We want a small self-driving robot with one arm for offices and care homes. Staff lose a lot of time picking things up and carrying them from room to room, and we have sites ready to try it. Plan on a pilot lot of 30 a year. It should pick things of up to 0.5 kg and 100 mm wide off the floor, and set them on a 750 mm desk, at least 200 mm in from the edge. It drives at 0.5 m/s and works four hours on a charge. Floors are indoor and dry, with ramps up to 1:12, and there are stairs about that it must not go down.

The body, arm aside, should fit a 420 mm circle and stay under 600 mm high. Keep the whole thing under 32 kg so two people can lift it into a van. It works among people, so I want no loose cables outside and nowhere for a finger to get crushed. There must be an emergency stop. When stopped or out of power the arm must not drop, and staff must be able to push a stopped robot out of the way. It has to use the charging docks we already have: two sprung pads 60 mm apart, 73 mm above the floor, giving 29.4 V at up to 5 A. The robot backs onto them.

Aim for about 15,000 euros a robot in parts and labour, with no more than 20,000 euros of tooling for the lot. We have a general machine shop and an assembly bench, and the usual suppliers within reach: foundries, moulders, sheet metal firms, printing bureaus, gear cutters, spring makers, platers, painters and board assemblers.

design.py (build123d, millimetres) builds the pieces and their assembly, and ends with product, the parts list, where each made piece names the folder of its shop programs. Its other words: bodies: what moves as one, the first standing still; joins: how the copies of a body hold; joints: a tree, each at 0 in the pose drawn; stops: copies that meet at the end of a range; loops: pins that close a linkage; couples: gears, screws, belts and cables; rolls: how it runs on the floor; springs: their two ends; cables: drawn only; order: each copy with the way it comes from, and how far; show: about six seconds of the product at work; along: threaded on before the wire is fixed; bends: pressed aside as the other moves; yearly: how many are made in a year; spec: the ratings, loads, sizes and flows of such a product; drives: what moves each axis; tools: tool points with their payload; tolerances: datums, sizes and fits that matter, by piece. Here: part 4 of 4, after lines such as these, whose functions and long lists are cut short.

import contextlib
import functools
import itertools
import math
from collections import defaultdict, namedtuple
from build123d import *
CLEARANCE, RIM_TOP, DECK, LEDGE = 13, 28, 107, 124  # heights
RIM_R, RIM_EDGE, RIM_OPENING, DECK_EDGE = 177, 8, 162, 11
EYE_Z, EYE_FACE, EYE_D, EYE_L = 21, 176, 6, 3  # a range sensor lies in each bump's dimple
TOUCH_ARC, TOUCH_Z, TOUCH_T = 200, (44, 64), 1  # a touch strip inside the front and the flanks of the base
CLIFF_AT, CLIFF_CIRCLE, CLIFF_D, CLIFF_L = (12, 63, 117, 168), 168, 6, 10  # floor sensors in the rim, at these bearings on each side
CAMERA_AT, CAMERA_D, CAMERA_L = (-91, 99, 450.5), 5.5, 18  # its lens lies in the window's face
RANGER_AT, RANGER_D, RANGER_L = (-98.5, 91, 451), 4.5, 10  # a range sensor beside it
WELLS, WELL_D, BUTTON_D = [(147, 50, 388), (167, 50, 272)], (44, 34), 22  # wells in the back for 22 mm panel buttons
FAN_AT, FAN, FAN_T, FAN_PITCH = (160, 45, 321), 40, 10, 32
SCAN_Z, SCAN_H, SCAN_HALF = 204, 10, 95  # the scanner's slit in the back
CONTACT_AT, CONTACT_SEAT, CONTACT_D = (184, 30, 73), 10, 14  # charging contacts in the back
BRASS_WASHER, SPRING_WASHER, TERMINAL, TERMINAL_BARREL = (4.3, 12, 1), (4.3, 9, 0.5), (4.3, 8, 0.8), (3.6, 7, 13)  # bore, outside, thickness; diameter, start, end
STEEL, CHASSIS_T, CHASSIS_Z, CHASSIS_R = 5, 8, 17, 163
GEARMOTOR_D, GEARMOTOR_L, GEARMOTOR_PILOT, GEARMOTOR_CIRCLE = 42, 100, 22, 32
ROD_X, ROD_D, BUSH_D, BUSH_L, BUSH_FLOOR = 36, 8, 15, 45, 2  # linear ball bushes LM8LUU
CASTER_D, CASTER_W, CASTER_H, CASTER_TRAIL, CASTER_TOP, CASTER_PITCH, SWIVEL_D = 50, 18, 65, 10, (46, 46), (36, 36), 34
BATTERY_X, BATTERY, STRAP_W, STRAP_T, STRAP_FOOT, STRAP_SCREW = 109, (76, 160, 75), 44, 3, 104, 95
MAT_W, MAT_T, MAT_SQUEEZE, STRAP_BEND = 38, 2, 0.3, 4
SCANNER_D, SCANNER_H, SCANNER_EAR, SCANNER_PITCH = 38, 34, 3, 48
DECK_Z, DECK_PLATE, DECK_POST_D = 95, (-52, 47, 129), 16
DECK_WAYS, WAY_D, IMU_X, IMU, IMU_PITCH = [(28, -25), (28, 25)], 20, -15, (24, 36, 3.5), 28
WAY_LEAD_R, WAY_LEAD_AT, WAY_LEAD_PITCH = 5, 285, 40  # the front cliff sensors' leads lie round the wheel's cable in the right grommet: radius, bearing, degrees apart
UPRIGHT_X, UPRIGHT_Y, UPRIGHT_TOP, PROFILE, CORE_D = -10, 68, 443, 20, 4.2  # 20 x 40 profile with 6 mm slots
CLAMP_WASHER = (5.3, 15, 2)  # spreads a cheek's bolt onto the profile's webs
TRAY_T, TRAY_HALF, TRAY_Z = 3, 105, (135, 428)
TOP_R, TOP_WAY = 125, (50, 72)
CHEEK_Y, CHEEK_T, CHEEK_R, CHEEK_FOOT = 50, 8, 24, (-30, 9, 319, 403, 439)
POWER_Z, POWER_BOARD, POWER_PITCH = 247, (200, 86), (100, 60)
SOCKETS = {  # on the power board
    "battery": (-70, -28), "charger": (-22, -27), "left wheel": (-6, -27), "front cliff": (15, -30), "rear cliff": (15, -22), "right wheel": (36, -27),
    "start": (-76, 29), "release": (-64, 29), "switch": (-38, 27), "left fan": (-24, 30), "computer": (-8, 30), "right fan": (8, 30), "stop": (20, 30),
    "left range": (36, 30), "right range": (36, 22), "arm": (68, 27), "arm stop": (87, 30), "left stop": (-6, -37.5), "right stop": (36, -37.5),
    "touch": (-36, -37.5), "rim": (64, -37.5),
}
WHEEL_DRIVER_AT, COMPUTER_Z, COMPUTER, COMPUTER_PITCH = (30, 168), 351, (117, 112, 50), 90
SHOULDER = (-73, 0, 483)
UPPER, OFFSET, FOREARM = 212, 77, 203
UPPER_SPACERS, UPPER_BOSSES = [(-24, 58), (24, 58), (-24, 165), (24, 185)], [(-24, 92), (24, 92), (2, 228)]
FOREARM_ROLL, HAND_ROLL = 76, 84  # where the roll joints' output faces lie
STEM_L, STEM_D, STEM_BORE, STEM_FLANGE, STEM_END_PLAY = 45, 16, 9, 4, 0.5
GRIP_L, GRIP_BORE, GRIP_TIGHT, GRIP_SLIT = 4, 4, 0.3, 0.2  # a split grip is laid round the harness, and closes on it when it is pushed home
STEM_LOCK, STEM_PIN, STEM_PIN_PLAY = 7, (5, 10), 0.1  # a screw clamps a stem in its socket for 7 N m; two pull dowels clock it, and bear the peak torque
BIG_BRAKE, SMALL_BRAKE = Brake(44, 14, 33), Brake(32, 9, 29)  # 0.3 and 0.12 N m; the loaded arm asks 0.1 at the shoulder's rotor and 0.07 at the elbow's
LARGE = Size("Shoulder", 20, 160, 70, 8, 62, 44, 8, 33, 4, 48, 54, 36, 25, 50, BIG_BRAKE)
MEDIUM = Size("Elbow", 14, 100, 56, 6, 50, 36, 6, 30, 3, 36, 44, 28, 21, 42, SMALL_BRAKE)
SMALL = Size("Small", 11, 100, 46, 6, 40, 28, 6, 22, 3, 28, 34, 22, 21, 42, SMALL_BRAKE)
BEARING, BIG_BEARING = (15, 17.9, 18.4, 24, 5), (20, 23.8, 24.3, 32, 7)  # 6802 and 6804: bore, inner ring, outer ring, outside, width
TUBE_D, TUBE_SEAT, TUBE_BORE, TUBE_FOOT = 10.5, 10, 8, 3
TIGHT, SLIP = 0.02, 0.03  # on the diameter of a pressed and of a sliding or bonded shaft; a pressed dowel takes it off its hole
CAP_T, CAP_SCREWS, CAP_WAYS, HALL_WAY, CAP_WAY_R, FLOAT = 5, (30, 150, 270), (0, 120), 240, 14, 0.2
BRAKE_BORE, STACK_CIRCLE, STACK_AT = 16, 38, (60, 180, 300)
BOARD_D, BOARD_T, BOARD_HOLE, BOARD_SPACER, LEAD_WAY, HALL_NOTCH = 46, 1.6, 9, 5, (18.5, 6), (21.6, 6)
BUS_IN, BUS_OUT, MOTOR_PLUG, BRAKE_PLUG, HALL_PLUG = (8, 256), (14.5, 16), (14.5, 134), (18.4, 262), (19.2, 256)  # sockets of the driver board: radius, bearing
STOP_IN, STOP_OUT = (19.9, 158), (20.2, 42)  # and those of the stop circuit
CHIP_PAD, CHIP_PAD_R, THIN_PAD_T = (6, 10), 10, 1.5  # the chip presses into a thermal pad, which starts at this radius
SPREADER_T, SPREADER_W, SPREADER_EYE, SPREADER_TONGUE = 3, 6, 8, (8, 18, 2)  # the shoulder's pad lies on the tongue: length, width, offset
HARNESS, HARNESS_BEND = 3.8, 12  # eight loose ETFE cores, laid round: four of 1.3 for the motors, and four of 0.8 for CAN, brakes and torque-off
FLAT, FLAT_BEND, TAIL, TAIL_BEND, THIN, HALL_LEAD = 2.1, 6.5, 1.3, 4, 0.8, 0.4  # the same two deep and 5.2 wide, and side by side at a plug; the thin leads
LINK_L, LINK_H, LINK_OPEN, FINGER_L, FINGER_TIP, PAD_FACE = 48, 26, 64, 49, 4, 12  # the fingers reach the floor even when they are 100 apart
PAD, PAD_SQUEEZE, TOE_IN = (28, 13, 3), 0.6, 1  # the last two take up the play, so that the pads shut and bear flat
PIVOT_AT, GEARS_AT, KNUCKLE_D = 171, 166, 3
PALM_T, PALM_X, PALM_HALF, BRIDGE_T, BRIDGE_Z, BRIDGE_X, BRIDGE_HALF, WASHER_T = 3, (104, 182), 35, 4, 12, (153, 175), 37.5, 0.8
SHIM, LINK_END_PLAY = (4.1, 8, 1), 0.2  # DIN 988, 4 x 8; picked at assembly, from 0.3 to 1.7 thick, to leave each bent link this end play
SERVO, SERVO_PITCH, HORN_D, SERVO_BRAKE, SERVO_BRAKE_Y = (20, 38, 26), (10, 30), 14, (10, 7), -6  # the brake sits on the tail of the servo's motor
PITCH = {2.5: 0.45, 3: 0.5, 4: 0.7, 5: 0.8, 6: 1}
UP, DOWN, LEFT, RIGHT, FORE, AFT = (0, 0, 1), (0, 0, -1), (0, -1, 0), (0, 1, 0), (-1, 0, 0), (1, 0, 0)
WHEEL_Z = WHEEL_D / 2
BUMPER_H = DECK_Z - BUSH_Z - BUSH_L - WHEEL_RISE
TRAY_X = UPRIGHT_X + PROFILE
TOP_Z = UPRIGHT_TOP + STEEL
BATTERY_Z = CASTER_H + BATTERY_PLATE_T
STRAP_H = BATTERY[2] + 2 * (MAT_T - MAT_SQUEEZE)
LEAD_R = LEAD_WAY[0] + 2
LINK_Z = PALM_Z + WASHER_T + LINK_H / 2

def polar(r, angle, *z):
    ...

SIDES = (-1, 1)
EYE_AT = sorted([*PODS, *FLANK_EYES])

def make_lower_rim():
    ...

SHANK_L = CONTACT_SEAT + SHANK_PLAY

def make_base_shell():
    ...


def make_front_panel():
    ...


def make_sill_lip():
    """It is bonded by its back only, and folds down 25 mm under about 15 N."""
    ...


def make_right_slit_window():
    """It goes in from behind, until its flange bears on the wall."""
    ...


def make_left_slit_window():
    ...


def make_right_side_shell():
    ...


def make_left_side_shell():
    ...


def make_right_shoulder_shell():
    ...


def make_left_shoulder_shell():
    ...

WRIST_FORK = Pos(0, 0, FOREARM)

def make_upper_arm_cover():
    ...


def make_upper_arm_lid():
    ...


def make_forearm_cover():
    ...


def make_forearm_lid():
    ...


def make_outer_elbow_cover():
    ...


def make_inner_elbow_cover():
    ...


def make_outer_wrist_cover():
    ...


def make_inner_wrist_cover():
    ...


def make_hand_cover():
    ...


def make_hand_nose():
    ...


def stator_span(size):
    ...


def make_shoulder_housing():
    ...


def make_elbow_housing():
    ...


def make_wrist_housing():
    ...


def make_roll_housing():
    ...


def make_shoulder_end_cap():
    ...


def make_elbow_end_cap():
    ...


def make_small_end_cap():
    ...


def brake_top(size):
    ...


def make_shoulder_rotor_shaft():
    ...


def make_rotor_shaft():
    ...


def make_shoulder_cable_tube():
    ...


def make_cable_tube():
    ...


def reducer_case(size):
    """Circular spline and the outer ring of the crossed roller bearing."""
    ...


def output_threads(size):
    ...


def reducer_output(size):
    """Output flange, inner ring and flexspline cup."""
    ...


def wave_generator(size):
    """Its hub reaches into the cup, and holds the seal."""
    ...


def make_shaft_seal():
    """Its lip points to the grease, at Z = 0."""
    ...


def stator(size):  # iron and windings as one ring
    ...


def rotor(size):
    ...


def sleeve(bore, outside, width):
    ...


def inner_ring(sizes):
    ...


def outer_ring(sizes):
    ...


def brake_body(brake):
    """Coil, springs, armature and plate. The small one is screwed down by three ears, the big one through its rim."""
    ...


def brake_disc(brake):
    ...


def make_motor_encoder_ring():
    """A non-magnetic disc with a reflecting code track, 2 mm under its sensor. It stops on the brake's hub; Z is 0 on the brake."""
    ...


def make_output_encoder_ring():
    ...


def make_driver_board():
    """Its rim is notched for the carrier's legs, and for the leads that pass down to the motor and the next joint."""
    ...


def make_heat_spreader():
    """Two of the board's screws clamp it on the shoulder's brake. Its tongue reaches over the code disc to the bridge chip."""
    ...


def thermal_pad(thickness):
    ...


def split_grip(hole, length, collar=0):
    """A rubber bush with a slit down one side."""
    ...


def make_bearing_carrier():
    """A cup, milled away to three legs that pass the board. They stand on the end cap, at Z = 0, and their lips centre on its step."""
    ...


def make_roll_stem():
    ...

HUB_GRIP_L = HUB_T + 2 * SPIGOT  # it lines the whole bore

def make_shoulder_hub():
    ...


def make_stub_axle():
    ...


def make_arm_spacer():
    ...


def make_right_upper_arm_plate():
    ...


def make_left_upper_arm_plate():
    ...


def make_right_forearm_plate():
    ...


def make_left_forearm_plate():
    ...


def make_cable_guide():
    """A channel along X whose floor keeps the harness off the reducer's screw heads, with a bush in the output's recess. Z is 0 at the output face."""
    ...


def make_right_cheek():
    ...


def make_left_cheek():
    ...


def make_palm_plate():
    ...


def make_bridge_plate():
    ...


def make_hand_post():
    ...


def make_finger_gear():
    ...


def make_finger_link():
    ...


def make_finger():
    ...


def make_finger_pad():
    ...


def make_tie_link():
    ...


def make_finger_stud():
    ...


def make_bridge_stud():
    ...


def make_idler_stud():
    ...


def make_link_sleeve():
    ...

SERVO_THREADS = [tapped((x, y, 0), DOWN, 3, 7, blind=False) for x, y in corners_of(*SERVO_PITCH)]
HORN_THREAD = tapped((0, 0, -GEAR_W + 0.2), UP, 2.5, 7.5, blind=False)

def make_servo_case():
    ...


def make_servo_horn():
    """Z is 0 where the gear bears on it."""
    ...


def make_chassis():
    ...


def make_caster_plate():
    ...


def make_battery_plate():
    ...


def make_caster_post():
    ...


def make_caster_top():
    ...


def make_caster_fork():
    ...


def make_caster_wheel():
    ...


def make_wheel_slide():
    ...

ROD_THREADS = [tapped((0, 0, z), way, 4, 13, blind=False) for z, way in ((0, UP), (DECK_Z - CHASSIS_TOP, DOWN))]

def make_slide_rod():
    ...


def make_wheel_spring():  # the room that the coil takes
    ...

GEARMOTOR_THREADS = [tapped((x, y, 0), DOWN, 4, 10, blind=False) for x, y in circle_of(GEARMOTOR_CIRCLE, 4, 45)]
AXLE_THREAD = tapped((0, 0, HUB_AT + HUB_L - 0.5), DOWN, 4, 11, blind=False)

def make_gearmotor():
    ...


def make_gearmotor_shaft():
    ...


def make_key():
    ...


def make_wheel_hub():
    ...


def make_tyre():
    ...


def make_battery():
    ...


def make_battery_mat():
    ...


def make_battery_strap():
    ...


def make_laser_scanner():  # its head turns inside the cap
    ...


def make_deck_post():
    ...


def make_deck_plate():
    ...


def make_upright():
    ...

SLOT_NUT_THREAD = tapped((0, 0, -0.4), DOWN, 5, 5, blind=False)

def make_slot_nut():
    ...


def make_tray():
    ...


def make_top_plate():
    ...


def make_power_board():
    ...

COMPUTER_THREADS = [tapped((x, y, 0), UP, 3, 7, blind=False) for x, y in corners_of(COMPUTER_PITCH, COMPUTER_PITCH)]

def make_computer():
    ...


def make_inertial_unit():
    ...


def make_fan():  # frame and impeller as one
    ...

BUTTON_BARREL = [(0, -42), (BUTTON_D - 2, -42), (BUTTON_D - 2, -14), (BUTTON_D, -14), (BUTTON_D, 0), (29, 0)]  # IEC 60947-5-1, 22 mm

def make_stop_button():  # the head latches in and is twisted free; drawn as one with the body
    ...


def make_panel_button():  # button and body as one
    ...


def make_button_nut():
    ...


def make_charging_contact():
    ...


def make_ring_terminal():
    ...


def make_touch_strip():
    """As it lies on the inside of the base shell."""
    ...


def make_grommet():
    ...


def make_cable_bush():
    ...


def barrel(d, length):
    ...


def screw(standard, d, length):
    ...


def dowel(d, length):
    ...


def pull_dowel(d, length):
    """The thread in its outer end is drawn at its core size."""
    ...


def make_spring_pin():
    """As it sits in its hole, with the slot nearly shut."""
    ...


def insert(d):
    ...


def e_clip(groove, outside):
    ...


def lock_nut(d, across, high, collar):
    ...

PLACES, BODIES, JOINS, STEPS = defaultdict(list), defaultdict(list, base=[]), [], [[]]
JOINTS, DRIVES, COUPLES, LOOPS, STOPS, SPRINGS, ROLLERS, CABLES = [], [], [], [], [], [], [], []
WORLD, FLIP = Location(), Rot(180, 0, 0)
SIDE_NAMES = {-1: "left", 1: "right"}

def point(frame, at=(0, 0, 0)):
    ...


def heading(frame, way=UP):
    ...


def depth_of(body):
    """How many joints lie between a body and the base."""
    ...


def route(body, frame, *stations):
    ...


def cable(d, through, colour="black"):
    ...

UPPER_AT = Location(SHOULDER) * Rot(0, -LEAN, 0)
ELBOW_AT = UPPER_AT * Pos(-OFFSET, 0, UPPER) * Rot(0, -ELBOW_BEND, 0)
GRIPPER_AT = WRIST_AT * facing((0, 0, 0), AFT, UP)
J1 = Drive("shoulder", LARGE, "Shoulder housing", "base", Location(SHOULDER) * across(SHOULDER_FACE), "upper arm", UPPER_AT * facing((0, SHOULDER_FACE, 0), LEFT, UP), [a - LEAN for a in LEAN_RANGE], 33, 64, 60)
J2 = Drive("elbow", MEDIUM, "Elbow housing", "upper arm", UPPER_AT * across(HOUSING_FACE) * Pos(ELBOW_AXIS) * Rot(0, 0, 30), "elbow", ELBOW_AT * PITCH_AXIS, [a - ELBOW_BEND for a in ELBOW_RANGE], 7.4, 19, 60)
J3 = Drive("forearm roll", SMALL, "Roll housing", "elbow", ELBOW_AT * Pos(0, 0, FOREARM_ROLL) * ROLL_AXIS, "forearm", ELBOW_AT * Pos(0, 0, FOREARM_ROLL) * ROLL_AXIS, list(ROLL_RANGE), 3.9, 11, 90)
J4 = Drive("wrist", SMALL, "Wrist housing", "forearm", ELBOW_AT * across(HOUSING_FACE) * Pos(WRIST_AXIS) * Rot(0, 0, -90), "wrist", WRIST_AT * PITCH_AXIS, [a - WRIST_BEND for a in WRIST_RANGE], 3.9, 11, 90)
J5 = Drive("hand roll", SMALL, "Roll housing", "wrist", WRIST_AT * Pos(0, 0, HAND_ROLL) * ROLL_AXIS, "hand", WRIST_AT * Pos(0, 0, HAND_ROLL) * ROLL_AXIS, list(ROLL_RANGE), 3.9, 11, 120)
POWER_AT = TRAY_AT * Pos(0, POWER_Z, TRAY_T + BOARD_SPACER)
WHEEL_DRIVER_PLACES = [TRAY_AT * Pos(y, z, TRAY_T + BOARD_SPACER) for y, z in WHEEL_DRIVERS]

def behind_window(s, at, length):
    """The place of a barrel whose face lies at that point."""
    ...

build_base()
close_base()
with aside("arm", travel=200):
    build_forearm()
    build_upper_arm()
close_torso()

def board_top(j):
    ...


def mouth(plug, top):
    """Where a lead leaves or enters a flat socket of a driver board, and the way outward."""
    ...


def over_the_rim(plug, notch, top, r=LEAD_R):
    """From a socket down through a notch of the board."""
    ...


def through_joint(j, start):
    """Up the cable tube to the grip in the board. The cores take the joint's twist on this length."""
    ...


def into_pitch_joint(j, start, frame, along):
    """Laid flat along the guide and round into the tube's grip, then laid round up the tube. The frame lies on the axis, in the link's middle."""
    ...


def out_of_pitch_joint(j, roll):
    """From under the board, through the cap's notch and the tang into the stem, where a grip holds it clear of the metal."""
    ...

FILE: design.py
def out_of_roll_joint(j):
    return route(j.moves, j.at, mouth(BUS_OUT, board_top(j)), (polar(BUS_OUT[0] + 10, BUS_OUT[1], board_top(j) + TAIL + 6), polar(1, BUS_OUT[1], 1.7)))


def socket(name, way=AFT):
    return (point(POWER_AT, (*SOCKETS[name], BOARD_T)), way)


def lay(d, *stations, colour="black"):
    cable(d, route("base", WORLD, *stations), colour)


def lay_pair(d, *stations):
    """Two single cores, side by side: the black one, on the left, is minus."""
    for s, colour in zip(SIDES, ("black", "red")):
        lay(d, *[(Vector(at) + (0, s * (d + 1) / 2, 0), way) for at, way in stations], colour=colour)


def brake_mouth(under):
    """The brake's socket hangs under the board, and opens along the rim."""
    along = Vector(polar(1, BRAKE_PLUG[1] + 90, 0))
    return Vector(polar(*BRAKE_PLUG, under - 1.5)) - along * 2.5, along


def stop_mouths(top):
    """Where the stop circuit's pair enters a driver board, heading for the rim, and where it leaves it, along the rim."""
    outward, along = Vector(polar(1, STOP_IN[1], 0)), Vector(polar(1, STOP_OUT[1] - 90, 0))
    return (Vector(polar(*STOP_IN, top + THIN)) - outward * 2, outward), (Vector(polar(*STOP_OUT, top + THIN)) + along * 2, along)


def hall_mouth(top):
    return polar(HALL_PLUG[0] + 2, HALL_PLUG[1], top + 1), polar(1, HALL_PLUG[1], 0)


def wire_joint(j):
    """The ends of the harness on a joint's board, and the leads of its motor, Hall sensors and brake."""
    size, top, (stop_in, stop_out) = j.size, board_top(j), stop_mouths(board_top(j))
    coil, windings, rim = (size.stator + size.rotor) / 4 + 1, stator_span(size)[1], BOARD_D / 2 + 0.2
    cable(TAIL, route(j.moves, j.at * Rot(0, 0, BUS_IN[1]), ((0, 0, top - BOARD_T), UP), ((TAIL_BEND, 0, top - BOARD_T + TAIL_BEND), AFT), ((BUS_IN[0], 0, top + TAIL), (2, 0, -1))))
    cable(THIN, route(j.moves, j.at, ((0, 0, top - BOARD_T), UP), *[(polar(r, STOP_IN[1], top - BOARD_T + TAIL_BEND), stop_in[1]) for r in (TAIL_BEND, 3 * TAIL_BEND)], stop_in), "yellow")
    if j in (J2, J4):
        cable(TAIL, route(j.moves, j.at, *over_the_rim(BUS_OUT, CAP_WAYS[0], top)))
        cable(THIN, route(j.moves, j.at, stop_out, (polar(LEAD_R, 11, top + THIN), polar(1, -79, 0)), (polar(LEAD_R, CAP_WAYS[0], top - TAIL_BEND), DOWN)), "yellow")
    else:
        cable(THIN, route(j.moves, j.at, stop_out, (polar(BUS_OUT[0] + 2, BUS_OUT[1], top + TAIL + 0.5), polar(1, BUS_OUT[1] - 110, 0))), "yellow")
    phases = over_the_rim(MOTOR_PLUG, CAP_WAYS[1], top, max(LEAD_R, coil))
    cable(TAIL, route(j.moves, j.at, *phases, (polar(coil, CAP_WAYS[1], size.rear + 2), DOWN), (polar(coil, CAP_WAYS[1], windings), DOWN)), "red")
    halls = hall_mouth(top), (polar(rim, HALL_PLUG[1], top - 1), DOWN), (polar(max(coil, size.brake.d / 2 + 1), HALL_WAY, size.rear + CAP_T + 1), DOWN)
    cable(HALL_LEAD, route(j.moves, j.at, *halls, (polar(coil, HALL_WAY, windings), DOWN)), "grey")
    outlet = BRAKE_PLUG[1] - 34
    if size.brake.d < STACK_CIRCLE:
        coil_lead = polar(size.brake.d / 2, outlet, brake_top(size) - 3), polar(1, outlet + 30, 0.6)
    else:
        coil_lead = polar(BRAKE_PLUG[0], outlet + 10, brake_top(size)), UP
    cable(THIN, route(j.moves, j.at, coil_lead, brake_mouth(top - BOARD_T)), "blue")


def wire_arm():
    (x, y), (hub_x, _, hub_z) = TOP_WAY, SHOULDER
    fork = (x - 6, y, POWER_Z + 55), UP  # the harness parts here for its two plugs
    climb = [fork, ((x, y, UPRIGHT_TOP - 10), UP), ((x, y, TOP_Z + 5), UP), ((x - 30, y + 4, hub_z), FORE), ((hub_x + 18, y + 4, hub_z), FORE), ((hub_x, CHEEK_Y + CHEEK_T, hub_z), LEFT)]
    cable(HARNESS, route("base", WORLD, *climb) + through_joint(J1, TUBE_FOOT))
    lay(HARNESS, socket("arm"), fork)
    lay(2 * THIN, socket("arm stop"), fork, colour="yellow")
    middle = route("upper arm", UPPER_AT, ((0, -24, UPPER_SPACERS[0][1]), (0, 0.3, 1)), ((6, 10, UPPER - 40), UP), ((-14, 24, UPPER), (-1, 0.4, 0)))
    into_pitch_joint(J2, route("upper arm", J1.at, mouth(BUS_OUT, board_top(J1))) + middle, UPPER_AT * Pos(-OFFSET, 0, UPPER), FORE)
    cable(HARNESS, out_of_pitch_joint(J2, FOREARM_ROLL) + through_joint(J3, TUBE_FOOT))
    into_pitch_joint(J4, out_of_roll_joint(J3), ELBOW_AT * WRIST_FORK, UP)
    cable(HARNESS, out_of_pitch_joint(J4, HAND_ROLL) + through_joint(J5, TUBE_FOOT))
    top, servo = board_top(J5), GEARS_AT - SERVO[0] / 2 - HAND_ROLL
    cable(TAIL, route("hand", J5.at, mouth(BUS_OUT, top), (polar(BUS_OUT[0] + TAIL_BEND, BUS_OUT[1], top + TAIL + TAIL_BEND), UP), (polar(BUS_OUT[0] + TAIL_BEND - 1, BUS_OUT[1], servo), UP)))
    for j in (J1, J2, J3, J4, J5):
        wire_joint(j)


def on_driver(driver, *stations):
    return [(point(driver, at), heading(driver, way)) for at, way in stations]


def wire_wheel(s, driver):
    """The bus and the stop circuit's pair come down from the power board; motor, brake and Hall leads join in one cable to the gearmotor."""
    side, (way_x, way_y), splice = SIDE_NAMES[s], DECK_WAYS[s > 0], ((-6, -40, 10), LEFT)
    lay(FLAT, socket(side + " wheel"), *on_driver(driver, ((-2 * s + 6, 30, 22), (-0.2, -1, -0.2)), mouth(BUS_IN, BOARD_T)))
    lay(THIN, socket(side + " stop"), *on_driver(driver, ((2, 22, 16), (-0.4, -1, -0.2)), (polar(8, STOP_IN[1], BOARD_T + TAIL_BEND), polar(1, STOP_IN[1], -0.2)), stop_mouths(BOARD_T)[0]), colour="yellow")
    lay(TAIL, *on_driver(driver, mouth(MOTOR_PLUG, BOARD_T), ((-24, 8, 8), LEFT), splice), colour="red")
    lay(HALL_LEAD, *on_driver(driver, hall_mouth(BOARD_T), splice), colour="grey")
    at, along = brake_mouth(0)
    lay(0.8, *on_driver(driver, (at, -along), ((-12, -25, -1), LEFT), splice), colour="blue")
    down = route("base", WORLD, *on_driver(driver, splice), ((way_x, way_y, DECK_Z + STEEL), DOWN))
    cable(4, down + route(side + " slide", Pos(0, way_y, WHEEL_Z) * Rot(0, 60, 0), ((0, 0, GEARMOTOR_D / 2 - 2), DOWN)))


def wire_cliffs(s, pack_top):
    """Three cores each. The front ones pass between the gearmotors and up the deck's right grommet, the rear ones beside and over the battery."""
    for k, bearing_at in enumerate(CLIFF_AT):
        x, y, z = polar(CLIFF_CIRCLE, s * bearing_at, CLEARANCE + CLIFF_L)
        name, lane, low = "front cliff" if x < 0 else "rear cliff", s * (1.7 + 3.3 * (k % 2)), DECK_Z - 13
        grommet = Vector(*DECK_WAYS[1], DECK_Z) + polar(WAY_LEAD_R, WAY_LEAD_AT - s * WAY_LEAD_PITCH * (k % 2 + 0.5), 0)
        under_deck = [((-36, 2 * lane, low), AFT), ((6, lane, low - 8), AFT), (grommet, UP), (grommet + (0, 0, STEEL), UP), ((44 - lane, SOCKETS[name][0] + lane, DECK_Z + 35), UP)]
        way = [
            [((x - 4, s * 50, CASTER_H), UP), ((x - 6, s * 48, pack_top - 8), UP), ((x - 26, s * 48, pack_top + 13), FORE), ((BATTERY_X - 20, s * 48, pack_top + 13), FORE)],
            [((x, y, low), UP), ((64, s * 100, pack_top - 25), (0, -s, 0.5))],
            [((x, y, CASTER_H), UP), ((x + 6, s * 120, low), (0, -s, 0)), ((-62, s * 40, low), (0, -s, 0)), *under_deck],
            [((x, y, CASTER_H), UP), ((x + 22, s * 30, low), AFT), *under_deck],
        ][k]
        plug = Vector(socket(name)[0]) + (0, lane, 0)
        lay(3, ((x, y, z), UP), *way, ((56 + 6 * (x > 0), plug.Y, plug.Z - 24), UP), (plug + (16, 0, 0), FORE), (plug, FORE))


def wire_skirt(pack_top):
    """A flat lead runs from one rim sensor to the next, stuck to the rim. It and the touch strip's lead rise behind the wheels."""
    r, last, end = EYE_FACE - EYE_L - HALL_LEAD / 2, 180 - TOUCH_ARC / 2 - 6, 180 + TOUCH_ARC / 2
    along = lambda a: (polar(r, a, EYE_Z), polar(1, a - 90, 0))
    for a, b in itertools.pairwise([last + 6, *EYE_AT]):
        lay(HALL_LEAD, *[along(b + (a - b) * k / 4) for k in range(5)], colour="grey")
    starts = {
        "touch": (2, [(polar(RIM_R + 1, end - 2, sum(TOUCH_Z) / 2), polar(1, end + 130, 1))]),
        "rim": (HALL_LEAD, [along(last + 6), (polar(CLIFF_CIRCLE + 2, last, RIM_TOP + 12), UP)]),
    }
    for s, (name, (d, start)) in zip(SIDES, starts.items()):
        plug = Vector(socket(name)[0])
        lay(d, *start, (polar(CLIFF_CIRCLE + 2, s * last, DECK_Z), UP), ((58, s * 135, LEDGE + 8), (0, -s, 0.6)), ((50, s * 85, pack_top + 8), (0, -s * 0.7, 1)), (plug + (14, 0, 0), FORE), (plug, FORE), colour="grey")


def wire_base():
    x, low, high = TRAY_X + TRAY_T + COMPUTER[2], COMPUTER_Z - COMPUTER[1] / 2, COMPUTER_Z + COMPUTER[1] / 2
    pack_top, over_tray = BATTERY_Z + STRAP_H - MAT_T + MAT_SQUEEZE, TRAY_Z[1] + 7
    barrel_x = CONTACT_AT[0] - SHANK_L - BRASS_WASHER[2] - TERMINAL_BARREL[0] / 2

    def into(name, y=0):
        """Straight in over the board's tall parts."""
        at = Vector(socket(name)[0]) + (0, y, 0)
        return (at + (22, 0, 0), FORE), (at, FORE)

    lay_pair(3.5, ((BATTERY_X - 32, SOCKETS["battery"][0], pack_top), UP), *into("battery"))
    lay(4, socket("computer"), ((42, SOCKETS["computer"][0], low), UP))
    lay(3, ((BATTERY_X - SCANNER_D / 2, 0, pack_top + 13), FORE), ((x + 9, 0, SCAN_Z), UP), ((x + 3, -3, POWER_Z), UP), ((x - 10, -3, low), UP))
    lay(3, ((IMU_X + IMU[0] / 2, 0, DECK_Z + STEEL + 6), AFT), ((34, 0, TRAY_Z[0]), UP), ((48, 2, POWER_Z - 25), UP), ((48, 2, low), UP))
    for s, button, push, driver in zip(SIDES, ("switch", "stop"), ("start", "release"), WHEEL_DRIVER_PLACES):
        side, (upper, lower) = SIDE_NAMES[s], [Vector(at[0] + BUTTON_BARREL[0][1], s * at[1], at[2]) for at in WELLS]
        leads = [(upper, FORE), ((x + 19, upper.Y, upper.Z - 25), DOWN), ((x + 19, (upper.Y + SOCKETS[button][0]) / 2, low + 5), DOWN), *into(button)]
        if button == "switch":
            lay_pair(3.5, *leads)
        else:
            lay(4.5, *leads)  # four cores, two for each contact
        lay(3, (lower, FORE), *[((x + 32, 0, lower.Z - 16), LEFT)] * (s > 0), *into(push))
        lay_pair(1.4, ((FAN_AT[0] - FAN_T / 2, s * 32, FAN_AT[2] - FAN / 2), DOWN), ((x + 70, s * 22, POWER_Z + 42), FORE), *into(side + " fan"))
        camera, ranger = behind_window(s, CAMERA_AT, CAMERA_L), behind_window(s, RANGER_AT, RANGER_L)
        lay(2, (point(camera), heading(camera, DOWN)), ((-52, s * 97, 448), (1, 0, -1)), ((-28, s * 94, over_tray), AFT), ((24, s * 94, over_tray), AFT), ((44, s * 60, over_tray), (0, -s, 0)), ((44, s * 40, high), DOWN))
        lay(1.6, (point(ranger), heading(ranger, DOWN)), ((-60, s * 90, 448), (1, 0, -0.8)), ((-28, s * 88, over_tray), AFT), ((16, s * 88, over_tray), AFT), ((32, s * 88, high), DOWN), ((50, s * 88, low + 10), DOWN),
            ((58, s * 66, low - 8), (0, -s, -0.3)), *into(side + " range"))
        lay(2.5, ((barrel_x, s * CONTACT_AT[1], CONTACT_AT[2] + TERMINAL_BARREL[2]), UP), ((160, s * 34, LEDGE), UP), ((158, s * 40, pack_top - 8), UP), ((138, s * 40, pack_top + 13), FORE), ((102, s * 40, pack_top + 13), FORE),
            ((82, s * 30, SCAN_Z + 2), UP), *into("charger", 2 * s), colour="red" if s > 0 else "black")
        wire_wheel(s, driver)
        wire_cliffs(s, pack_top)
    wire_skirt(pack_top)


wire_arm()
wire_base()

# ================================================================ Pieces
def made(material, finish, names):
    return {name: {"folder": name.lower().replace(" ", "_"), "material": material, "finish": finish} for name in names.split(", ")}


def threads(holes):
    return [{"male": False, "d": h.tap, "pitch": PITCH[h.tap], "from": list(h.at), "to": list(Vector(h.at) + Vector(h.along) * h.thread)} for h in holes]


def bought(what, grams, material="steel", finish=None, **more):
    return {"bought": what, "grams": grams, "material": material, "finish": finish or material, **more}


def joint_parts(size, motor, grams):
    reducer = f"strain wave reducer size {size.gear}, {size.ratio}:1, hollow, sealed, with crossed roller bearing"
    frameless = f"frameless brushless motor {size.stator} mm, 24 V, {motor}, with Hall sensors"
    return {
        f"Circular spline {size.gear}": bought(reducer, grams[0]),
        f"Flexspline {size.gear}": bought(reducer, grams[1], threads=threads(output_threads(size))),
        f"Wave generator {size.gear}": bought(reducer, grams[2]),
        f"Stator {size.stator}": bought(frameless, grams[3], finish="copper"),
        f"Rotor {size.stator}": bought(frameless, grams[4]),
    }


STANDARDS = {"Cap screw": "ISO4762", "Button screw": "ISO7380", "Flat screw": "ISO10642", "Pan screw": "ISO7045", "Tapping screw": "TAPPING", "Dowel": "ISO2338", "E-clip": "DIN6799", "Lock nut": "ISO10511", "Spring washer": "DIN137", "Inner ring": "BEARING", "Outer ring": "BEARING"}
BRAKE_NAME, BIG_BRAKE_NAME = "spring-applied disc brake 32 x 9, 24 V 3 W, 0.12 N m", "spring-applied disc brake 44 x 14, 24 V 5 W, 0.3 N m"
SERVO_NAME = "geared CAN servo 24 V 1.5 A, 2 N m, 3.2 N m at stall, with encoder, 120 ohm terminator and a power-off brake on its own lead, 1 W, that holds 1.2 N m"
GEARMOTOR_NAME, CASTER_NAME = "brushless motor 24 V 50 W, geared 25:1, with Hall sensors and power-off brake", "swivel caster 50 mm, 30 kg"
BLACK_PLASTIC = {"material": "ABS", "finish": "black plastic"}
BUTTON_THREAD = [{"male": True, "d": BUTTON_D, "pitch": 1.5, "from": [0, 0, 0], "to": [0, 0, -14]}]
PIECES = {
    **made("PA12", "#f4f3ee paint", "Lower rim, Base shell, Front panel, Left side shell, Right side shell, Left shoulder shell, Right shoulder shell"),
    **made("PA12", "#f4f3ee paint", "Upper arm cover, Upper arm lid, Outer elbow cover, Inner elbow cover, Forearm cover, Forearm lid, Outer wrist cover, Inner wrist cover, Hand cover, Hand nose"),
    **made("resin", "#1c1c1e plastic", "Left slit window, Right slit window"),
    **made("mild steel S235", "zinc steel", "Chassis, Caster plate, Battery plate, Deck plate, Top plate, Tray"),
    **made("aluminium 5052-H32", "aluminium", "Battery strap"),
    **made("aluminium 5052-H32", "#38383a anodised", "Finger link, Finger, Tie link"),
    **made("aluminium 6063-T6", "aluminium", "Upright"),
    **made("aluminium 6061-T6", "aluminium", "Caster post, Deck post, Wheel slide, Wheel hub, Left cheek, Right cheek, Shoulder hub, Stub axle"),
    **made("aluminium 6061-T6", "aluminium", "Left upper arm plate, Right upper arm plate, Left forearm plate, Right forearm plate, Arm spacer, Palm plate, Bridge plate, Hand post"),
    **made("aluminium 6061-T6", "aluminium", "Shoulder housing, Elbow housing, Wrist housing, Roll housing, Shoulder end cap, Elbow end cap, Small end cap, Bearing carrier"),
    **made("aluminium 7075-T6", "aluminium", "Roll stem"),
    **made("stainless steel 303", "stainless steel", "Shoulder rotor shaft, Rotor shaft"),
    **made("stainless steel 304", "stainless steel", "Shoulder cable tube, Cable tube"),
    **made("free-cutting steel 11SMnPb30", "blackened steel", "Finger stud, Bridge stud, Idler stud"),
    **made("case-hardening steel 16MnCr5", "blackened steel", "Finger gear"),
    **made("brass C360", "brass", "Link sleeve"),
    **made("brass C360", "nickel", "Charging contact"),
    **made("spring steel", "steel", "Wheel spring"),
    **made("rubber", "black rubber", "Finger pad, Battery mat"),
    **made("FR4", "green", "Driver board, Power board"),
    **made("PA12", "white plastic", "Cable guide"),
    **made("foam", "#f4f3ee plastic", "Sill lip"),  # soft polyurethane with an integral skin
    **made("aluminium 6061-T6", "aluminium", "Heat spreader"),
    **joint_parts(LARGE, "0.3 N m, 3 A", (300, 160, 60, 110, 60)),
    **joint_parts(MEDIUM, "0.11 N m, 1.1 A", (165, 95, 35, 55, 24)),
    **joint_parts(SMALL, "0.06 N m, 0.8 A", (115, 52, 20, 32, 10)),
    "Brake body": bought(BRAKE_NAME, 38),
    "Brake disc": bought(BRAKE_NAME, 6),
    "Shoulder brake body": bought(BIG_BRAKE_NAME, 115),
    "Shoulder brake disc": bought(BIG_BRAKE_NAME, 9),
    "Shaft seal": bought("rotary shaft lip seal 10 x 14 x 3, NBR, without spring", 0.5, "rubber NBR", "black rubber"),
    "Motor encoder ring": bought("reflective optical code disc 28 mm, non-magnetic, 650 lines at 212 to the inch", 4, "stainless steel 304", "stainless steel"),
    "Output encoder ring": bought("magnetic encoder ring 18 mm", 2, finish="blackened steel"),
    "Spacer 5": bought("round spacer 3.2 x 5.5 x 5", 0.6, "brass"),
    "Spacer 2": bought("round spacer 3.2 x 5.5 x 2", 0.3, "brass"),
    "Thin thermal pad": bought("soft self-adhesive thermal pad 6 x 10 x 1.5, 6 W/mK", 0.3, "silicone", "grey rubber"),
    "Thick thermal pad": bought("soft self-adhesive thermal pad 6 x 10 x 5, 6 W/mK", 0.9, "silicone", "grey rubber"),
    "Servo case": bought(SERVO_NAME, 52, **BLACK_PLASTIC, threads=threads(SERVO_THREADS)),
    "Servo horn": bought(SERVO_NAME, 4, threads=threads([HORN_THREAD])),
    "Gearmotor": bought(GEARMOTOR_NAME, 800, threads=threads(GEARMOTOR_THREADS)),
    "Gearmotor shaft": bought(GEARMOTOR_NAME, 45, threads=threads([AXLE_THREAD])),
    "Spring pin": bought("slotted spring pin ISO 8752 2 x 6", 0.1, "spring steel", "blackened steel"),
    "Key": bought("parallel key DIN 6885 3 x 3 x 10", 0.7),
    "Tyre": bought("polyurethane tyre 120 x 24, 85 Shore A", 195, "TPU", "dark grey rubber"),
    "Large washer": bought("large washer ISO 7093 M4", 0.8),
    "Shim": bought("shim washer DIN 988 4 x 8, 1 thick as drawn, picked in steps of 0.1", 0.3),
    "Clamp washer": bought("heavy washer DIN 7349 M5", 2.4),
    "Cable grip": bought("split rubber cable grommet 9 x 4, bore 4", 0.2, "rubber", "black rubber"),
    "Tube grip": bought("split rubber cable grommet 8 x 4, bore 4", 0.2, "rubber", "black rubber"),
    "Hub grip": bought("split rubber cable grommet 9 x 12, bore 4", 0.8, "rubber", "black rubber"),
    "Board grip": bought("split rubber cable bush for a 9 mm hole in 1.6 mm board, bore 4", 0.2, "rubber", "black rubber"),
    "Slide rod": bought("hardened and ground linear shaft 8 x 70, tapped M4 at both ends", 25, threads=threads(ROD_THREADS)),
    "Linear bush": bought("linear ball bush LM8LUU, 8 x 15 x 45, sealed", 31),
    "Bump ring": bought("rubber bump stop 8 x 15 x 7", 1, "rubber", "black rubber"),
    "Brass washer": bought("large washer ISO 7093 M4, nickel-plated brass", 0.8, "brass", "nickel"),
    "Ring terminal": bought("crimp ring terminal DIN 46234 M4, 1 mm2, tinned copper", 0.7, "copper", "nickel"),
    "Caster top": bought(CASTER_NAME, 50, finish="zinc steel"),
    "Caster fork": bought(CASTER_NAME, 37, finish="zinc steel"),
    "Caster wheel": bought(CASTER_NAME, 36, "PA6", "grey plastic"),
    "Slot nut": bought("slot nut M5 for 6 mm slots, with a spring ball that keeps it at its height", 2.5, finish="zinc steel", threads=threads([SLOT_NUT_THREAD])),
    "Battery": bought("lithium-ion pack 25.2 V 15 Ah, with protection, balancer and thermistor", 2100, "ABS", "#28405a plastic"),
    "Computer": bought("embedded computer 12 V 25 W, with CAN, USB, Wi-Fi and speaker", 900, "aluminium", "dark grey paint", threads=threads(COMPUTER_THREADS)),
    "Laser scanner": bought("laser scanner 5 V 1.5 W, USB", 45, **BLACK_PLASTIC),
    "Inertial unit": bought("inertial unit 5 V 0.3 W, USB", 12, "aluminium"),
    "Camera": bought("barrel camera 5.5 mm, 120 degrees, 5 V 0.6 W, USB", 2, finish="blackened steel"),
    "Range sensor": bought("time-of-flight range sensor 4.5 mm, 8 x 8 zones over 60 degrees, to 2 m, I2C, 3.3 V 0.2 W", 1, **BLACK_PLASTIC),
    "Cliff sensor": bought("optical distance switch 6 mm, 12 V 0.2 W, open collector, conducting while it sees the floor", 2, **BLACK_PLASTIC),
    "Rim sensor": bought("time-of-flight range sensor 6 mm with a white window, 4 x 4 zones over 60 degrees, to 1 m, addressable I2C, 3.3 V 0.06 W", 0.5, "ABS", "#deded9 plastic"),
    "Touch strip": bought("self-adhesive capacitive touch strip 620 x 20, for 3 mm walls, 12 V 0.2 W, open collector, conducting while nothing touches", 15, "rubber", "black rubber"),
    "Fan": bought("fan 40 x 10, 12 V 1 W", 14, **BLACK_PLASTIC),
    "Stop button": bought("emergency stop button 22 mm, two break contacts, 24 V 3 A", 45, "ABS", "#c0281e plastic", threads=BUTTON_THREAD),
    "Main switch": bought("latching push switch 22 mm, 30 V 20 A", 35, **BLACK_PLASTIC, threads=BUTTON_THREAD),
    "Push button": bought("momentary push button 22 mm, one make contact, 30 V 10 A", 30, **BLACK_PLASTIC, threads=BUTTON_THREAD),
    "Button nut": bought("ring nut M22 x 1.5", 2, **BLACK_PLASTIC, threads=[{"male": False, "d": BUTTON_D, "pitch": 1.5, "from": [0, 0, 0], "to": [0, 0, 5]}]),
    "Grommet": bought("rubber grommet for a 20 mm hole in 5 mm plate", 2, "rubber", "black rubber"),
    "Cable bush": bought("nylon cable bush for a 16 mm hole", 1, "PA6", "black plastic"),
    "Nylon washer": {"bought": "NYLON M4"},
    "Insert M3": {"bought": "INSERT M3x6"},
    "Insert M4": {"bought": "INSERT M4x8"},
    **{name: {"bought": f"{STANDARDS[kind]} {size}"} for name in PLACES for kind, _, size in [name.rpartition(" ")] if kind in STANDARDS},
    "Dowel 3x26": {"bought": "ISO2338 3x26", "finish": "blackened steel"},
    "Dowel 5x10": bought("pull dowel pin DIN 7979 D 5 x 10, tapped M3 for the puller", 1.2),
}

if __name__ == "__main__":
    assembly = Compound(children=[
        *[at * make_lower_rim() for at in PLACES["Lower rim"]],  # Lower rim
        *[at * make_base_shell() for at in PLACES["Base shell"]],  # Base shell
        *[at * make_front_panel() for at in PLACES["Front panel"]],  # Front panel
        *[at * make_left_side_shell() for at in PLACES["Left side shell"]],  # Left side shell
        *[at * make_right_side_shell() for at in PLACES["Right side shell"]],  # Right side shell
        *[at * make_left_shoulder_shell() for at in PLACES["Left shoulder shell"]],  # Left shoulder shell
        *[at * make_right_shoulder_shell() for at in PLACES["Right shoulder shell"]],  # Right shoulder shell
        *[at * make_upper_arm_cover() for at in PLACES["Upper arm cover"]],  # Upper arm cover
        *[at * make_upper_arm_lid() for at in PLACES["Upper arm lid"]],  # Upper arm lid
        *[at * make_outer_elbow_cover() for at in PLACES["Outer elbow cover"]],  # Outer elbow cover
        *[at * make_inner_elbow_cover() for at in PLACES["Inner elbow cover"]],  # Inner elbow cover
        *[at * make_forearm_cover() for at in PLACES["Forearm cover"]],  # Forearm cover
        *[at * make_forearm_lid() for at in PLACES["Forearm lid"]],  # Forearm lid
        *[at * make_outer_wrist_cover() for at in PLACES["Outer wrist cover"]],  # Outer wrist cover
        *[at * make_inner_wrist_cover() for at in PLACES["Inner wrist cover"]],  # Inner wrist cover
        *[at * make_hand_cover() for at in PLACES["Hand cover"]],  # Hand cover
        *[at * make_hand_nose() for at in PLACES["Hand nose"]],  # Hand nose
        *[at * make_left_slit_window() for at in PLACES["Left slit window"]],  # Left slit window
        *[at * make_right_slit_window() for at in PLACES["Right slit window"]],  # Right slit window
        *[at * make_chassis() for at in PLACES["Chassis"]],  # Chassis
        *[at * make_caster_plate() for at in PLACES["Caster plate"]],  # Caster plate
        *[at * make_battery_plate() for at in PLACES["Battery plate"]],  # Battery plate
        *[at * make_deck_plate() for at in PLACES["Deck plate"]],  # Deck plate
        *[at * make_top_plate() for at in PLACES["Top plate"]],  # Top plate
        *[at * make_tray() for at in PLACES["Tray"]],  # Tray
        *[at * make_battery_strap() for at in PLACES["Battery strap"]],  # Battery strap
        *[at * make_finger_link() for at in PLACES["Finger link"]],  # Finger link
        *[at * make_finger() for at in PLACES["Finger"]],  # Finger

        *[at * make_tie_link() for at in PLACES["Tie link"]],  # Tie link
        *[at * make_upright() for at in PLACES["Upright"]],  # Upright
        *[at * make_caster_post() for at in PLACES["Caster post"]],  # Caster post
        *[at * make_deck_post() for at in PLACES["Deck post"]],  # Deck post
        *[at * make_wheel_slide() for at in PLACES["Wheel slide"]],  # Wheel slide
        *[at * make_wheel_hub() for at in PLACES["Wheel hub"]],  # Wheel hub
        *[at * make_left_cheek() for at in PLACES["Left cheek"]],  # Left cheek
        *[at * make_right_cheek() for at in PLACES["Right cheek"]],  # Right cheek
        *[at * make_shoulder_hub() for at in PLACES["Shoulder hub"]],  # Shoulder hub
        *[at * make_stub_axle() for at in PLACES["Stub axle"]],  # Stub axle
        *[at * make_left_upper_arm_plate() for at in PLACES["Left upper arm plate"]],  # Left upper arm plate
        *[at * make_right_upper_arm_plate() for at in PLACES["Right upper arm plate"]],  # Right upper arm plate
        *[at * make_left_forearm_plate() for at in PLACES["Left forearm plate"]],  # Left forearm plate
        *[at * make_right_forearm_plate() for at in PLACES["Right forearm plate"]],  # Right forearm plate
        *[at * make_arm_spacer() for at in PLACES["Arm spacer"]],  # Arm spacer
        *[at * make_palm_plate() for at in PLACES["Palm plate"]],  # Palm plate
        *[at * make_bridge_plate() for at in PLACES["Bridge plate"]],  # Bridge plate
        *[at * make_hand_post() for at in PLACES["Hand post"]],  # Hand post
        *[at * make_shoulder_housing() for at in PLACES["Shoulder housing"]],  # Shoulder housing
        *[at * make_elbow_housing() for at in PLACES["Elbow housing"]],  # Elbow housing
        *[at * make_wrist_housing() for at in PLACES["Wrist housing"]],  # Wrist housing
        *[at * make_roll_housing() for at in PLACES["Roll housing"]],  # Roll housing
        *[at * make_shoulder_end_cap() for at in PLACES["Shoulder end cap"]],  # Shoulder end cap
        *[at * make_elbow_end_cap() for at in PLACES["Elbow end cap"]],  # Elbow end cap
        *[at * make_small_end_cap() for at in PLACES["Small end cap"]],  # Small end cap
        *[at * make_shoulder_cable_tube() for at in PLACES["Shoulder cable tube"]],  # Shoulder cable tube
        *[at * make_cable_tube() for at in PLACES["Cable tube"]],  # Cable tube
        *[at * make_bearing_carrier() for at in PLACES["Bearing carrier"]],  # Bearing carrier
        *[at * make_roll_stem() for at in PLACES["Roll stem"]],  # Roll stem
        *[at * make_shoulder_rotor_shaft() for at in PLACES["Shoulder rotor shaft"]],  # Shoulder rotor shaft
        *[at * make_rotor_shaft() for at in PLACES["Rotor shaft"]],  # Rotor shaft
        *[at * make_finger_stud() for at in PLACES["Finger stud"]],  # Finger stud
        *[at * make_bridge_stud() for at in PLACES["Bridge stud"]],  # Bridge stud
        *[at * make_idler_stud() for at in PLACES["Idler stud"]],  # Idler stud
        *[at * make_finger_gear() for at in PLACES["Finger gear"]],  # Finger gear
        *[at * make_link_sleeve() for at in PLACES["Link sleeve"]],  # Link sleeve
        *[at * make_charging_contact() for at in PLACES["Charging contact"]],  # Charging contact
        *[at * make_wheel_spring() for at in PLACES["Wheel spring"]],  # Wheel spring
        *[at * make_finger_pad() for at in PLACES["Finger pad"]],  # Finger pad
        *[at * make_battery_mat() for at in PLACES["Battery mat"]],  # Battery mat
        *[at * make_driver_board() for at in PLACES["Driver board"]],  # Driver board
        *[at * make_power_board() for at in PLACES["Power board"]],  # Power board
        *[at * make_cable_guide() for at in PLACES["Cable guide"]],  # Cable guide
        *[at * make_sill_lip() for at in PLACES["Sill lip"]],  # Sill lip
        *[at * make_heat_spreader() for at in PLACES["Heat spreader"]],  # Heat spreader
        *[at * reducer_case(LARGE) for at in PLACES["Circular spline 20"]],  # Circular spline 20
        *[at * reducer_output(LARGE) for at in PLACES["Flexspline 20"]],  # Flexspline 20
        *[at * wave_generator(LARGE) for at in PLACES["Wave generator 20"]],  # Wave generator 20
        *[at * stator(LARGE) for at in PLACES["Stator 54"]],  # Stator 54
        *[at * rotor(LARGE) for at in PLACES["Rotor 54"]],  # Rotor 54
        *[at * reducer_case(MEDIUM) for at in PLACES["Circular spline 14"]],  # Circular spline 14
        *[at * reducer_output(MEDIUM) for at in PLACES["Flexspline 14"]],  # Flexspline 14
        *[at * wave_generator(MEDIUM) for at in PLACES["Wave generator 14"]],  # Wave generator 14
        *[at * stator(MEDIUM) for at in PLACES["Stator 44"]],  # Stator 44
        *[at * rotor(MEDIUM) for at in PLACES["Rotor 44"]],  # Rotor 44
        *[at * reducer_case(SMALL) for at in PLACES["Circular spline 11"]],  # Circular spline 11
        *[at * reducer_output(SMALL) for at in PLACES["Flexspline 11"]],  # Flexspline 11
        *[at * wave_generator(SMALL) for at in PLACES["Wave generator 11"]],  # Wave generator 11
        *[at * stator(SMALL) for at in PLACES["Stator 34"]],  # Stator 34
        *[at * rotor(SMALL) for at in PLACES["Rotor 34"]],  # Rotor 34
        *[at * make_shaft_seal() for at in PLACES["Shaft seal"]],  # Shaft seal
        *[at * brake_body(BIG_BRAKE) for at in PLACES["Shoulder brake body"]],  # Shoulder brake body
        *[at * brake_disc(BIG_BRAKE) for at in PLACES["Shoulder brake disc"]],  # Shoulder brake disc
        *[at * brake_body(SMALL_BRAKE) for at in PLACES["Brake body"]],  # Brake body
        *[at * brake_disc(SMALL_BRAKE) for at in PLACES["Brake disc"]],  # Brake disc
        *[at * make_motor_encoder_ring() for at in PLACES["Motor encoder ring"]],  # Motor encoder ring
        *[at * make_output_encoder_ring() for at in PLACES["Output encoder ring"]],  # Output encoder ring
        *[at * sleeve(3.2, 5.5, BOARD_SPACER) for at in PLACES["Spacer 5"]],  # Spacer 5
        *[at * sleeve(3.2, 5.5, BOARD_SPACER - SPREADER_T) for at in PLACES["Spacer 2"]],  # Spacer 2
        *[at * thermal_pad(THIN_PAD_T) for at in PLACES["Thin thermal pad"]],  # Thin thermal pad
        *[at * thermal_pad(BOARD_SPACER) for at in PLACES["Thick thermal pad"]],  # Thick thermal pad
        *[at * make_servo_case() for at in PLACES["Servo case"]],  # Servo case
        *[at * make_servo_horn() for at in PLACES["Servo horn"]],  # Servo horn
        *[at * make_gearmotor() for at in PLACES["Gearmotor"]],  # Gearmotor
        *[at * make_gearmotor_shaft() for at in PLACES["Gearmotor shaft"]],  # Gearmotor shaft
        *[at * make_spring_pin() for at in PLACES["Spring pin"]],  # Spring pin
        *[at * make_key() for at in PLACES["Key"]],  # Key
        *[at * make_tyre() for at in PLACES["Tyre"]],  # Tyre
        *[at * sleeve(4.3, 12, 1) for at in PLACES["Large washer"]],  # Large washer
        *[at * sleeve(*SHIM) for at in PLACES["Shim"]],  # Shim
        *[at * sleeve(*CLAMP_WASHER) for at in PLACES["Clamp washer"]],  # Clamp washer
        *[at * split_grip(STEM_BORE, GRIP_L) for at in PLACES["Cable grip"]],  # Cable grip
        *[at * split_grip(TUBE_BORE, GRIP_L) for at in PLACES["Tube grip"]],  # Tube grip
        *[at * split_grip(STEM_BORE, HUB_GRIP_L) for at in PLACES["Hub grip"]],  # Hub grip
        *[at * split_grip(BOARD_HOLE, BOARD_T, 0.6) for at in PLACES["Board grip"]],  # Board grip
        *[at * make_slide_rod() for at in PLACES["Slide rod"]],  # Slide rod
        *[at * sleeve(ROD_D, BUSH_D - SLIP, BUSH_L) for at in PLACES["Linear bush"]],  # Linear bush
        *[at * sleeve(ROD_D - GRIP_TIGHT, BUSH_D, BUMPER_H) for at in PLACES["Bump ring"]],  # Bump ring
        *[at * make_caster_top() for at in PLACES["Caster top"]],  # Caster top
        *[at * make_caster_fork() for at in PLACES["Caster fork"]],  # Caster fork
        *[at * make_caster_wheel() for at in PLACES["Caster wheel"]],  # Caster wheel
        *[at * make_slot_nut() for at in PLACES["Slot nut"]],  # Slot nut
        *[at * make_battery() for at in PLACES["Battery"]],  # Battery
        *[at * make_computer() for at in PLACES["Computer"]],  # Computer
        *[at * make_laser_scanner() for at in PLACES["Laser scanner"]],  # Laser scanner
        *[at * make_inertial_unit() for at in PLACES["Inertial unit"]],  # Inertial unit
        *[at * barrel(CAMERA_D, CAMERA_L) for at in PLACES["Camera"]],  # Camera
        *[at * barrel(RANGER_D, RANGER_L) for at in PLACES["Range sensor"]],  # Range sensor
        *[at * barrel(CLIFF_D, CLIFF_L) for at in PLACES["Cliff sensor"]],  # Cliff sensor
        *[at * barrel(EYE_D, EYE_L) for at in PLACES["Rim sensor"]],  # Rim sensor
        *[at * make_touch_strip() for at in PLACES["Touch strip"]],  # Touch strip
        *[at * sleeve(*BRASS_WASHER) for at in PLACES["Brass washer"]],  # Brass washer
        *[at * make_ring_terminal() for at in PLACES["Ring terminal"]],  # Ring terminal
        *[at * sleeve(*SPRING_WASHER) for at in PLACES["Spring washer M4"]],  # Spring washer M4
        *[at * make_fan() for at in PLACES["Fan"]],  # Fan
        *[at * make_stop_button() for at in PLACES["Stop button"]],  # Stop button
        *[at * make_panel_button() for at in PLACES["Main switch"]],  # Main switch
        *[at * make_panel_button() for at in PLACES["Push button"]],  # Push button
        *[at * make_button_nut() for at in PLACES["Button nut"]],  # Button nut
        *[at * make_grommet() for at in PLACES["Grommet"]],  # Grommet
        *[at * make_cable_bush() for at in PLACES["Cable bush"]],  # Cable bush
        *[at * screw("ISO7380", 4, 6) for at in PLACES["Button screw M4x6"]],  # Button screw M4x6
        *[at * screw("ISO7380", 4, 16) for at in PLACES["Button screw M4x16"]],  # Button screw M4x16
        *[at * screw("ISO7380", 5, 8) for at in PLACES["Button screw M5x8"]],  # Button screw M5x8
        *[at * screw("ISO7380", 5, 16) for at in PLACES["Button screw M5x16"]],  # Button screw M5x16
        *[at * screw("ISO7380", 5, 30) for at in PLACES["Button screw M5x30"]],  # Button screw M5x30
        *[at * screw("ISO7380", 6, 16) for at in PLACES["Button screw M6x16"]],  # Button screw M6x16
        *[at * screw("ISO7380", 6, 20) for at in PLACES["Button screw M6x20"]],  # Button screw M6x20
        *[at * screw("ISO4762", 3, 6) for at in PLACES["Cap screw M3x6"]],  # Cap screw M3x6
        *[at * screw("ISO4762", 3, 8) for at in PLACES["Cap screw M3x8"]],  # Cap screw M3x8
        *[at * screw("ISO4762", 3, 10) for at in PLACES["Cap screw M3x10"]],  # Cap screw M3x10
        *[at * screw("ISO4762", 3, 20) for at in PLACES["Cap screw M3x20"]],  # Cap screw M3x20
        *[at * screw("ISO4762", 3, 25) for at in PLACES["Cap screw M3x25"]],  # Cap screw M3x25
        *[at * screw("ISO4762", 4, 8) for at in PLACES["Cap screw M4x8"]],  # Cap screw M4x8
        *[at * screw("ISO4762", 4, 10) for at in PLACES["Cap screw M4x10"]],  # Cap screw M4x10
        *[at * screw("ISO4762", 4, 20) for at in PLACES["Cap screw M4x20"]],  # Cap screw M4x20
        *[at * dowel(3, 26) for at in PLACES["Dowel 3x26"]],  # Dowel 3x26
        *[at * dowel(4, 40) for at in PLACES["Dowel 4x40"]],  # Dowel 4x40
        *[at * pull_dowel(*STEM_PIN) for at in PLACES["Dowel 5x10"]],  # Dowel 5x10
        *[at * dowel(6, 12) for at in PLACES["Dowel 6x12"]],  # Dowel 6x12
        *[at * dowel(6, 24) for at in PLACES["Dowel 6x24"]],  # Dowel 6x24
        *[at * dowel(8, 30) for at in PLACES["Dowel 8x30"]],  # Dowel 8x30
        *[at * e_clip(2.3, 6) for at in PLACES["E-clip 2.3"]],  # E-clip 2.3
        *[at * e_clip(3.2, 7) for at in PLACES["E-clip 3.2"]],  # E-clip 3.2
        *[at * screw("ISO10642", 3, 8) for at in PLACES["Flat screw M3x8"]],  # Flat screw M3x8
        *[at * screw("ISO10642", 3, 10) for at in PLACES["Flat screw M3x10"]],  # Flat screw M3x10
        *[at * screw("ISO10642", 3, 12) for at in PLACES["Flat screw M3x12"]],  # Flat screw M3x12
        *[at * screw("ISO10642", 3, 30) for at in PLACES["Flat screw M3x30"]],  # Flat screw M3x30
        *[at * screw("ISO10642", 4, 8) for at in PLACES["Flat screw M4x8"]],  # Flat screw M4x8
        *[at * screw("ISO10642", 4, 10) for at in PLACES["Flat screw M4x10"]],  # Flat screw M4x10
        *[at * screw("ISO10642", 5, 16) for at in PLACES["Flat screw M5x16"]],  # Flat screw M5x16
        *[at * screw("ISO10642", 5, 40) for at in PLACES["Flat screw M5x40"]],  # Flat screw M5x40
        *[at * inner_ring(BEARING) for at in PLACES["Inner ring 6802"]],  # Inner ring 6802
        *[at * inner_ring(BIG_BEARING) for at in PLACES["Inner ring 6804"]],  # Inner ring 6804
        *[at * insert(3) for at in PLACES["Insert M3"]],  # Insert M3
        *[at * insert(4) for at in PLACES["Insert M4"]],  # Insert M4
        *[at * lock_nut(4, 7, 3.2, 1.8) for at in PLACES["Lock nut M4"]],  # Lock nut M4
        *[at * sleeve(4.3, 9, WASHER_T) for at in PLACES["Nylon washer"]],  # Nylon washer
        *[at * outer_ring(BEARING) for at in PLACES["Outer ring 6802"]],  # Outer ring 6802
        *[at * outer_ring(BIG_BEARING) for at in PLACES["Outer ring 6804"]],  # Outer ring 6804
        *[at * screw("ISO7045", 2.5, 6) for at in PLACES["Pan screw M2.5x6"]],  # Pan screw M2.5x6
        *[at * screw("TAPPING", 2.2, 9.5) for at in PLACES["Tapping screw 2.2x9.5"]],  # Tapping screw 2.2x9.5
        *[at * screw("TAPPING", 2.9, 16) for at in PLACES["Tapping screw 2.9x16"]],  # Tapping screw 2.9x16
    ])

product = {
    "name": "Self-driving service robot with one arm",
    "yearly": 30,  # a pilot lot, before design for mass production
    "pieces": PIECES,
    "bodies": dict(BODIES),
    "joins": JOINS,
    "joints": sorted(JOINTS, key=lambda joint: depth_of(joint["moves"])),
    "drives": DRIVES,
    "couples": COUPLES,
    "loops": LOOPS,
    "stops": STOPS,
    "springs": SPRINGS,
    "tolerances": {"together": [["Palm plate", "Bridge plate"]]},
    "bends": [["Sill lip-1", "Upper arm cover-1"], ["Sill lip-1", "Upper arm lid-1"]],
    "rolls": {"along": list(FORE), "wheels": ROLLERS},
    "tools": [{"on": "Palm plate-1", "at": point(GRIPPER_AT, (PIVOT_AT + LINK_L + FINGER_L - 1 - PAD[0] / 2, 0, LINK_Z)), "payload_kg": 0.5}],
    # Pack, 25.2 V, 17 A: battery cable (XT30, red at plus), fuse, shunt and main switch on the power board.
    # Charge, 29.4 V, 5 A: from the two contacts by ring terminals, through a 7 A fuse and two ideal diodes in series. The contacts are dead off the dock.
    # Drives, 25.2 V, 14 A: from the pack through two relays in series, each fed by one contact of the stop button. The start button (left) charges
    #   the rail through a resistor; only then, and only if neither contact is found welded, does the board's controller close the relays. It feeds
    #   nothing but the bridges and the servo: the arm's harness (8.6 A with all motors at their rating, two cores and two pins a pole, fused at 10)
    #   and the two wheel buses (2.8 A each, fused at 5). A suppressor takes what the motors feed back when the relays open.
    # Brakes, 25.2 V: from the stop's first contact through a third relay, on one core of the yellow pair, to all eight brakes and the driver boards'
    #   logic (arm 0.8 A, fused at 1.5; wheels 0.4 A, fused at 1). No motor can feed it. Without it the brakes close and the bridges sleep.
    # Run, 25.2 V, 3 mA: from the stop's second contact, on the pair's other core. Without it each bridge is switched off at its DRVOFF pin.
    # Release: while the robot is stopped, the right button feeds the two wheel brakes and no motor, so that it can be pushed. The arm stays
    #   braked; a firm hand turns it against its brakes, with about 25 N at the fingers for the elbow, and 12 N a pad opens the fingers.
    # Each joint's driver board (8 A peak) takes the harness from its cable tube and passes it on; it drives its motor by the red lead and its brake
    #   by the blue one, and reads the Hall sensors by the grey one. On its underside it reads the output's magnet and the motor's code disc.
    #   The last one feeds the servo (1.5 A) and the servo's brake.
    # Each wheel has the same board; one cable takes its phases, brake and Hall sensors to the gearmotor. All leads are plugged.
    # CAN runs from the power board, which terminates it, through the arm to the servo, which does so too; wheels and computer are short stubs.
    # Control, 25.2 V, fused at 4 A ahead of the relays: the stop button with all that it feeds, the release button and the converters.
    # 12 V, 3 A: from the power board to the computer (2.1 A), two fans, eight cliff sensors and the touch strip.
    # 3.3 V, 0.5 A: the power board's controller, the two range sensors and the nine rim sensors. It reports charge, dock and ranges over CAN, and
    #   stops the wheels by itself at an obstacle, a touch or an edge. The rim sensors see the 240 degrees that the scanner doesn't, at foot height.
    # 5 V, 1 A: from the computer's USB ports to the scanner, the two cameras and the inertial unit.
    # Limits: 0.5 m/s and 1 m/s2 only forward, on level floor that the sensors have seen, with the arm drawn in; a skid then takes 50 to 100 mm.
    #   In reverse, on a ramp, after a turn on the spot or with the hand over 450 from the centre, 0.2 m/s and 0.4 m/s2. A skid on the level then
    #   takes 16 mm at most, and the cliff sensors lead the casters by 35 or more.
    #   The arm reaches no further than floor and desk ask, and stays drawn in on ramps.
    "cables": CABLES,
    # Each length of harness is threaded as its joint is built, with bare crimped contacts that then click into their plugs, and before its grips go in
    "order": STEPS[0],
    "show": [
        {"move": {"roll": 200, "shoulder": -25, "elbow": 10, "wrist": 15}, "seconds": 1.2},
        {"move": {"shoulder": 42, "elbow": -12, "wrist": 60}, "seconds": 1.3},
        {"move": {"grip": 55}, "seconds": 0.6},
        {"move": {"shoulder": -20, "elbow": -60, "wrist": 80}, "seconds": 1.2},
        {"move": {"forearm roll": 60, "hand roll": -120}, "seconds": 1.3},
        {"move": {"roll": 0, "shoulder": 0, "elbow": 0, "wrist": 0, "forearm roll": 0, "hand roll": 0}, "seconds": 1.3},
        {"move": {"grip": 0}, "seconds": 0.5},
    ],
    "spec": {"grams": 25000, "volts": 25.2, "run_hours": 4},
}
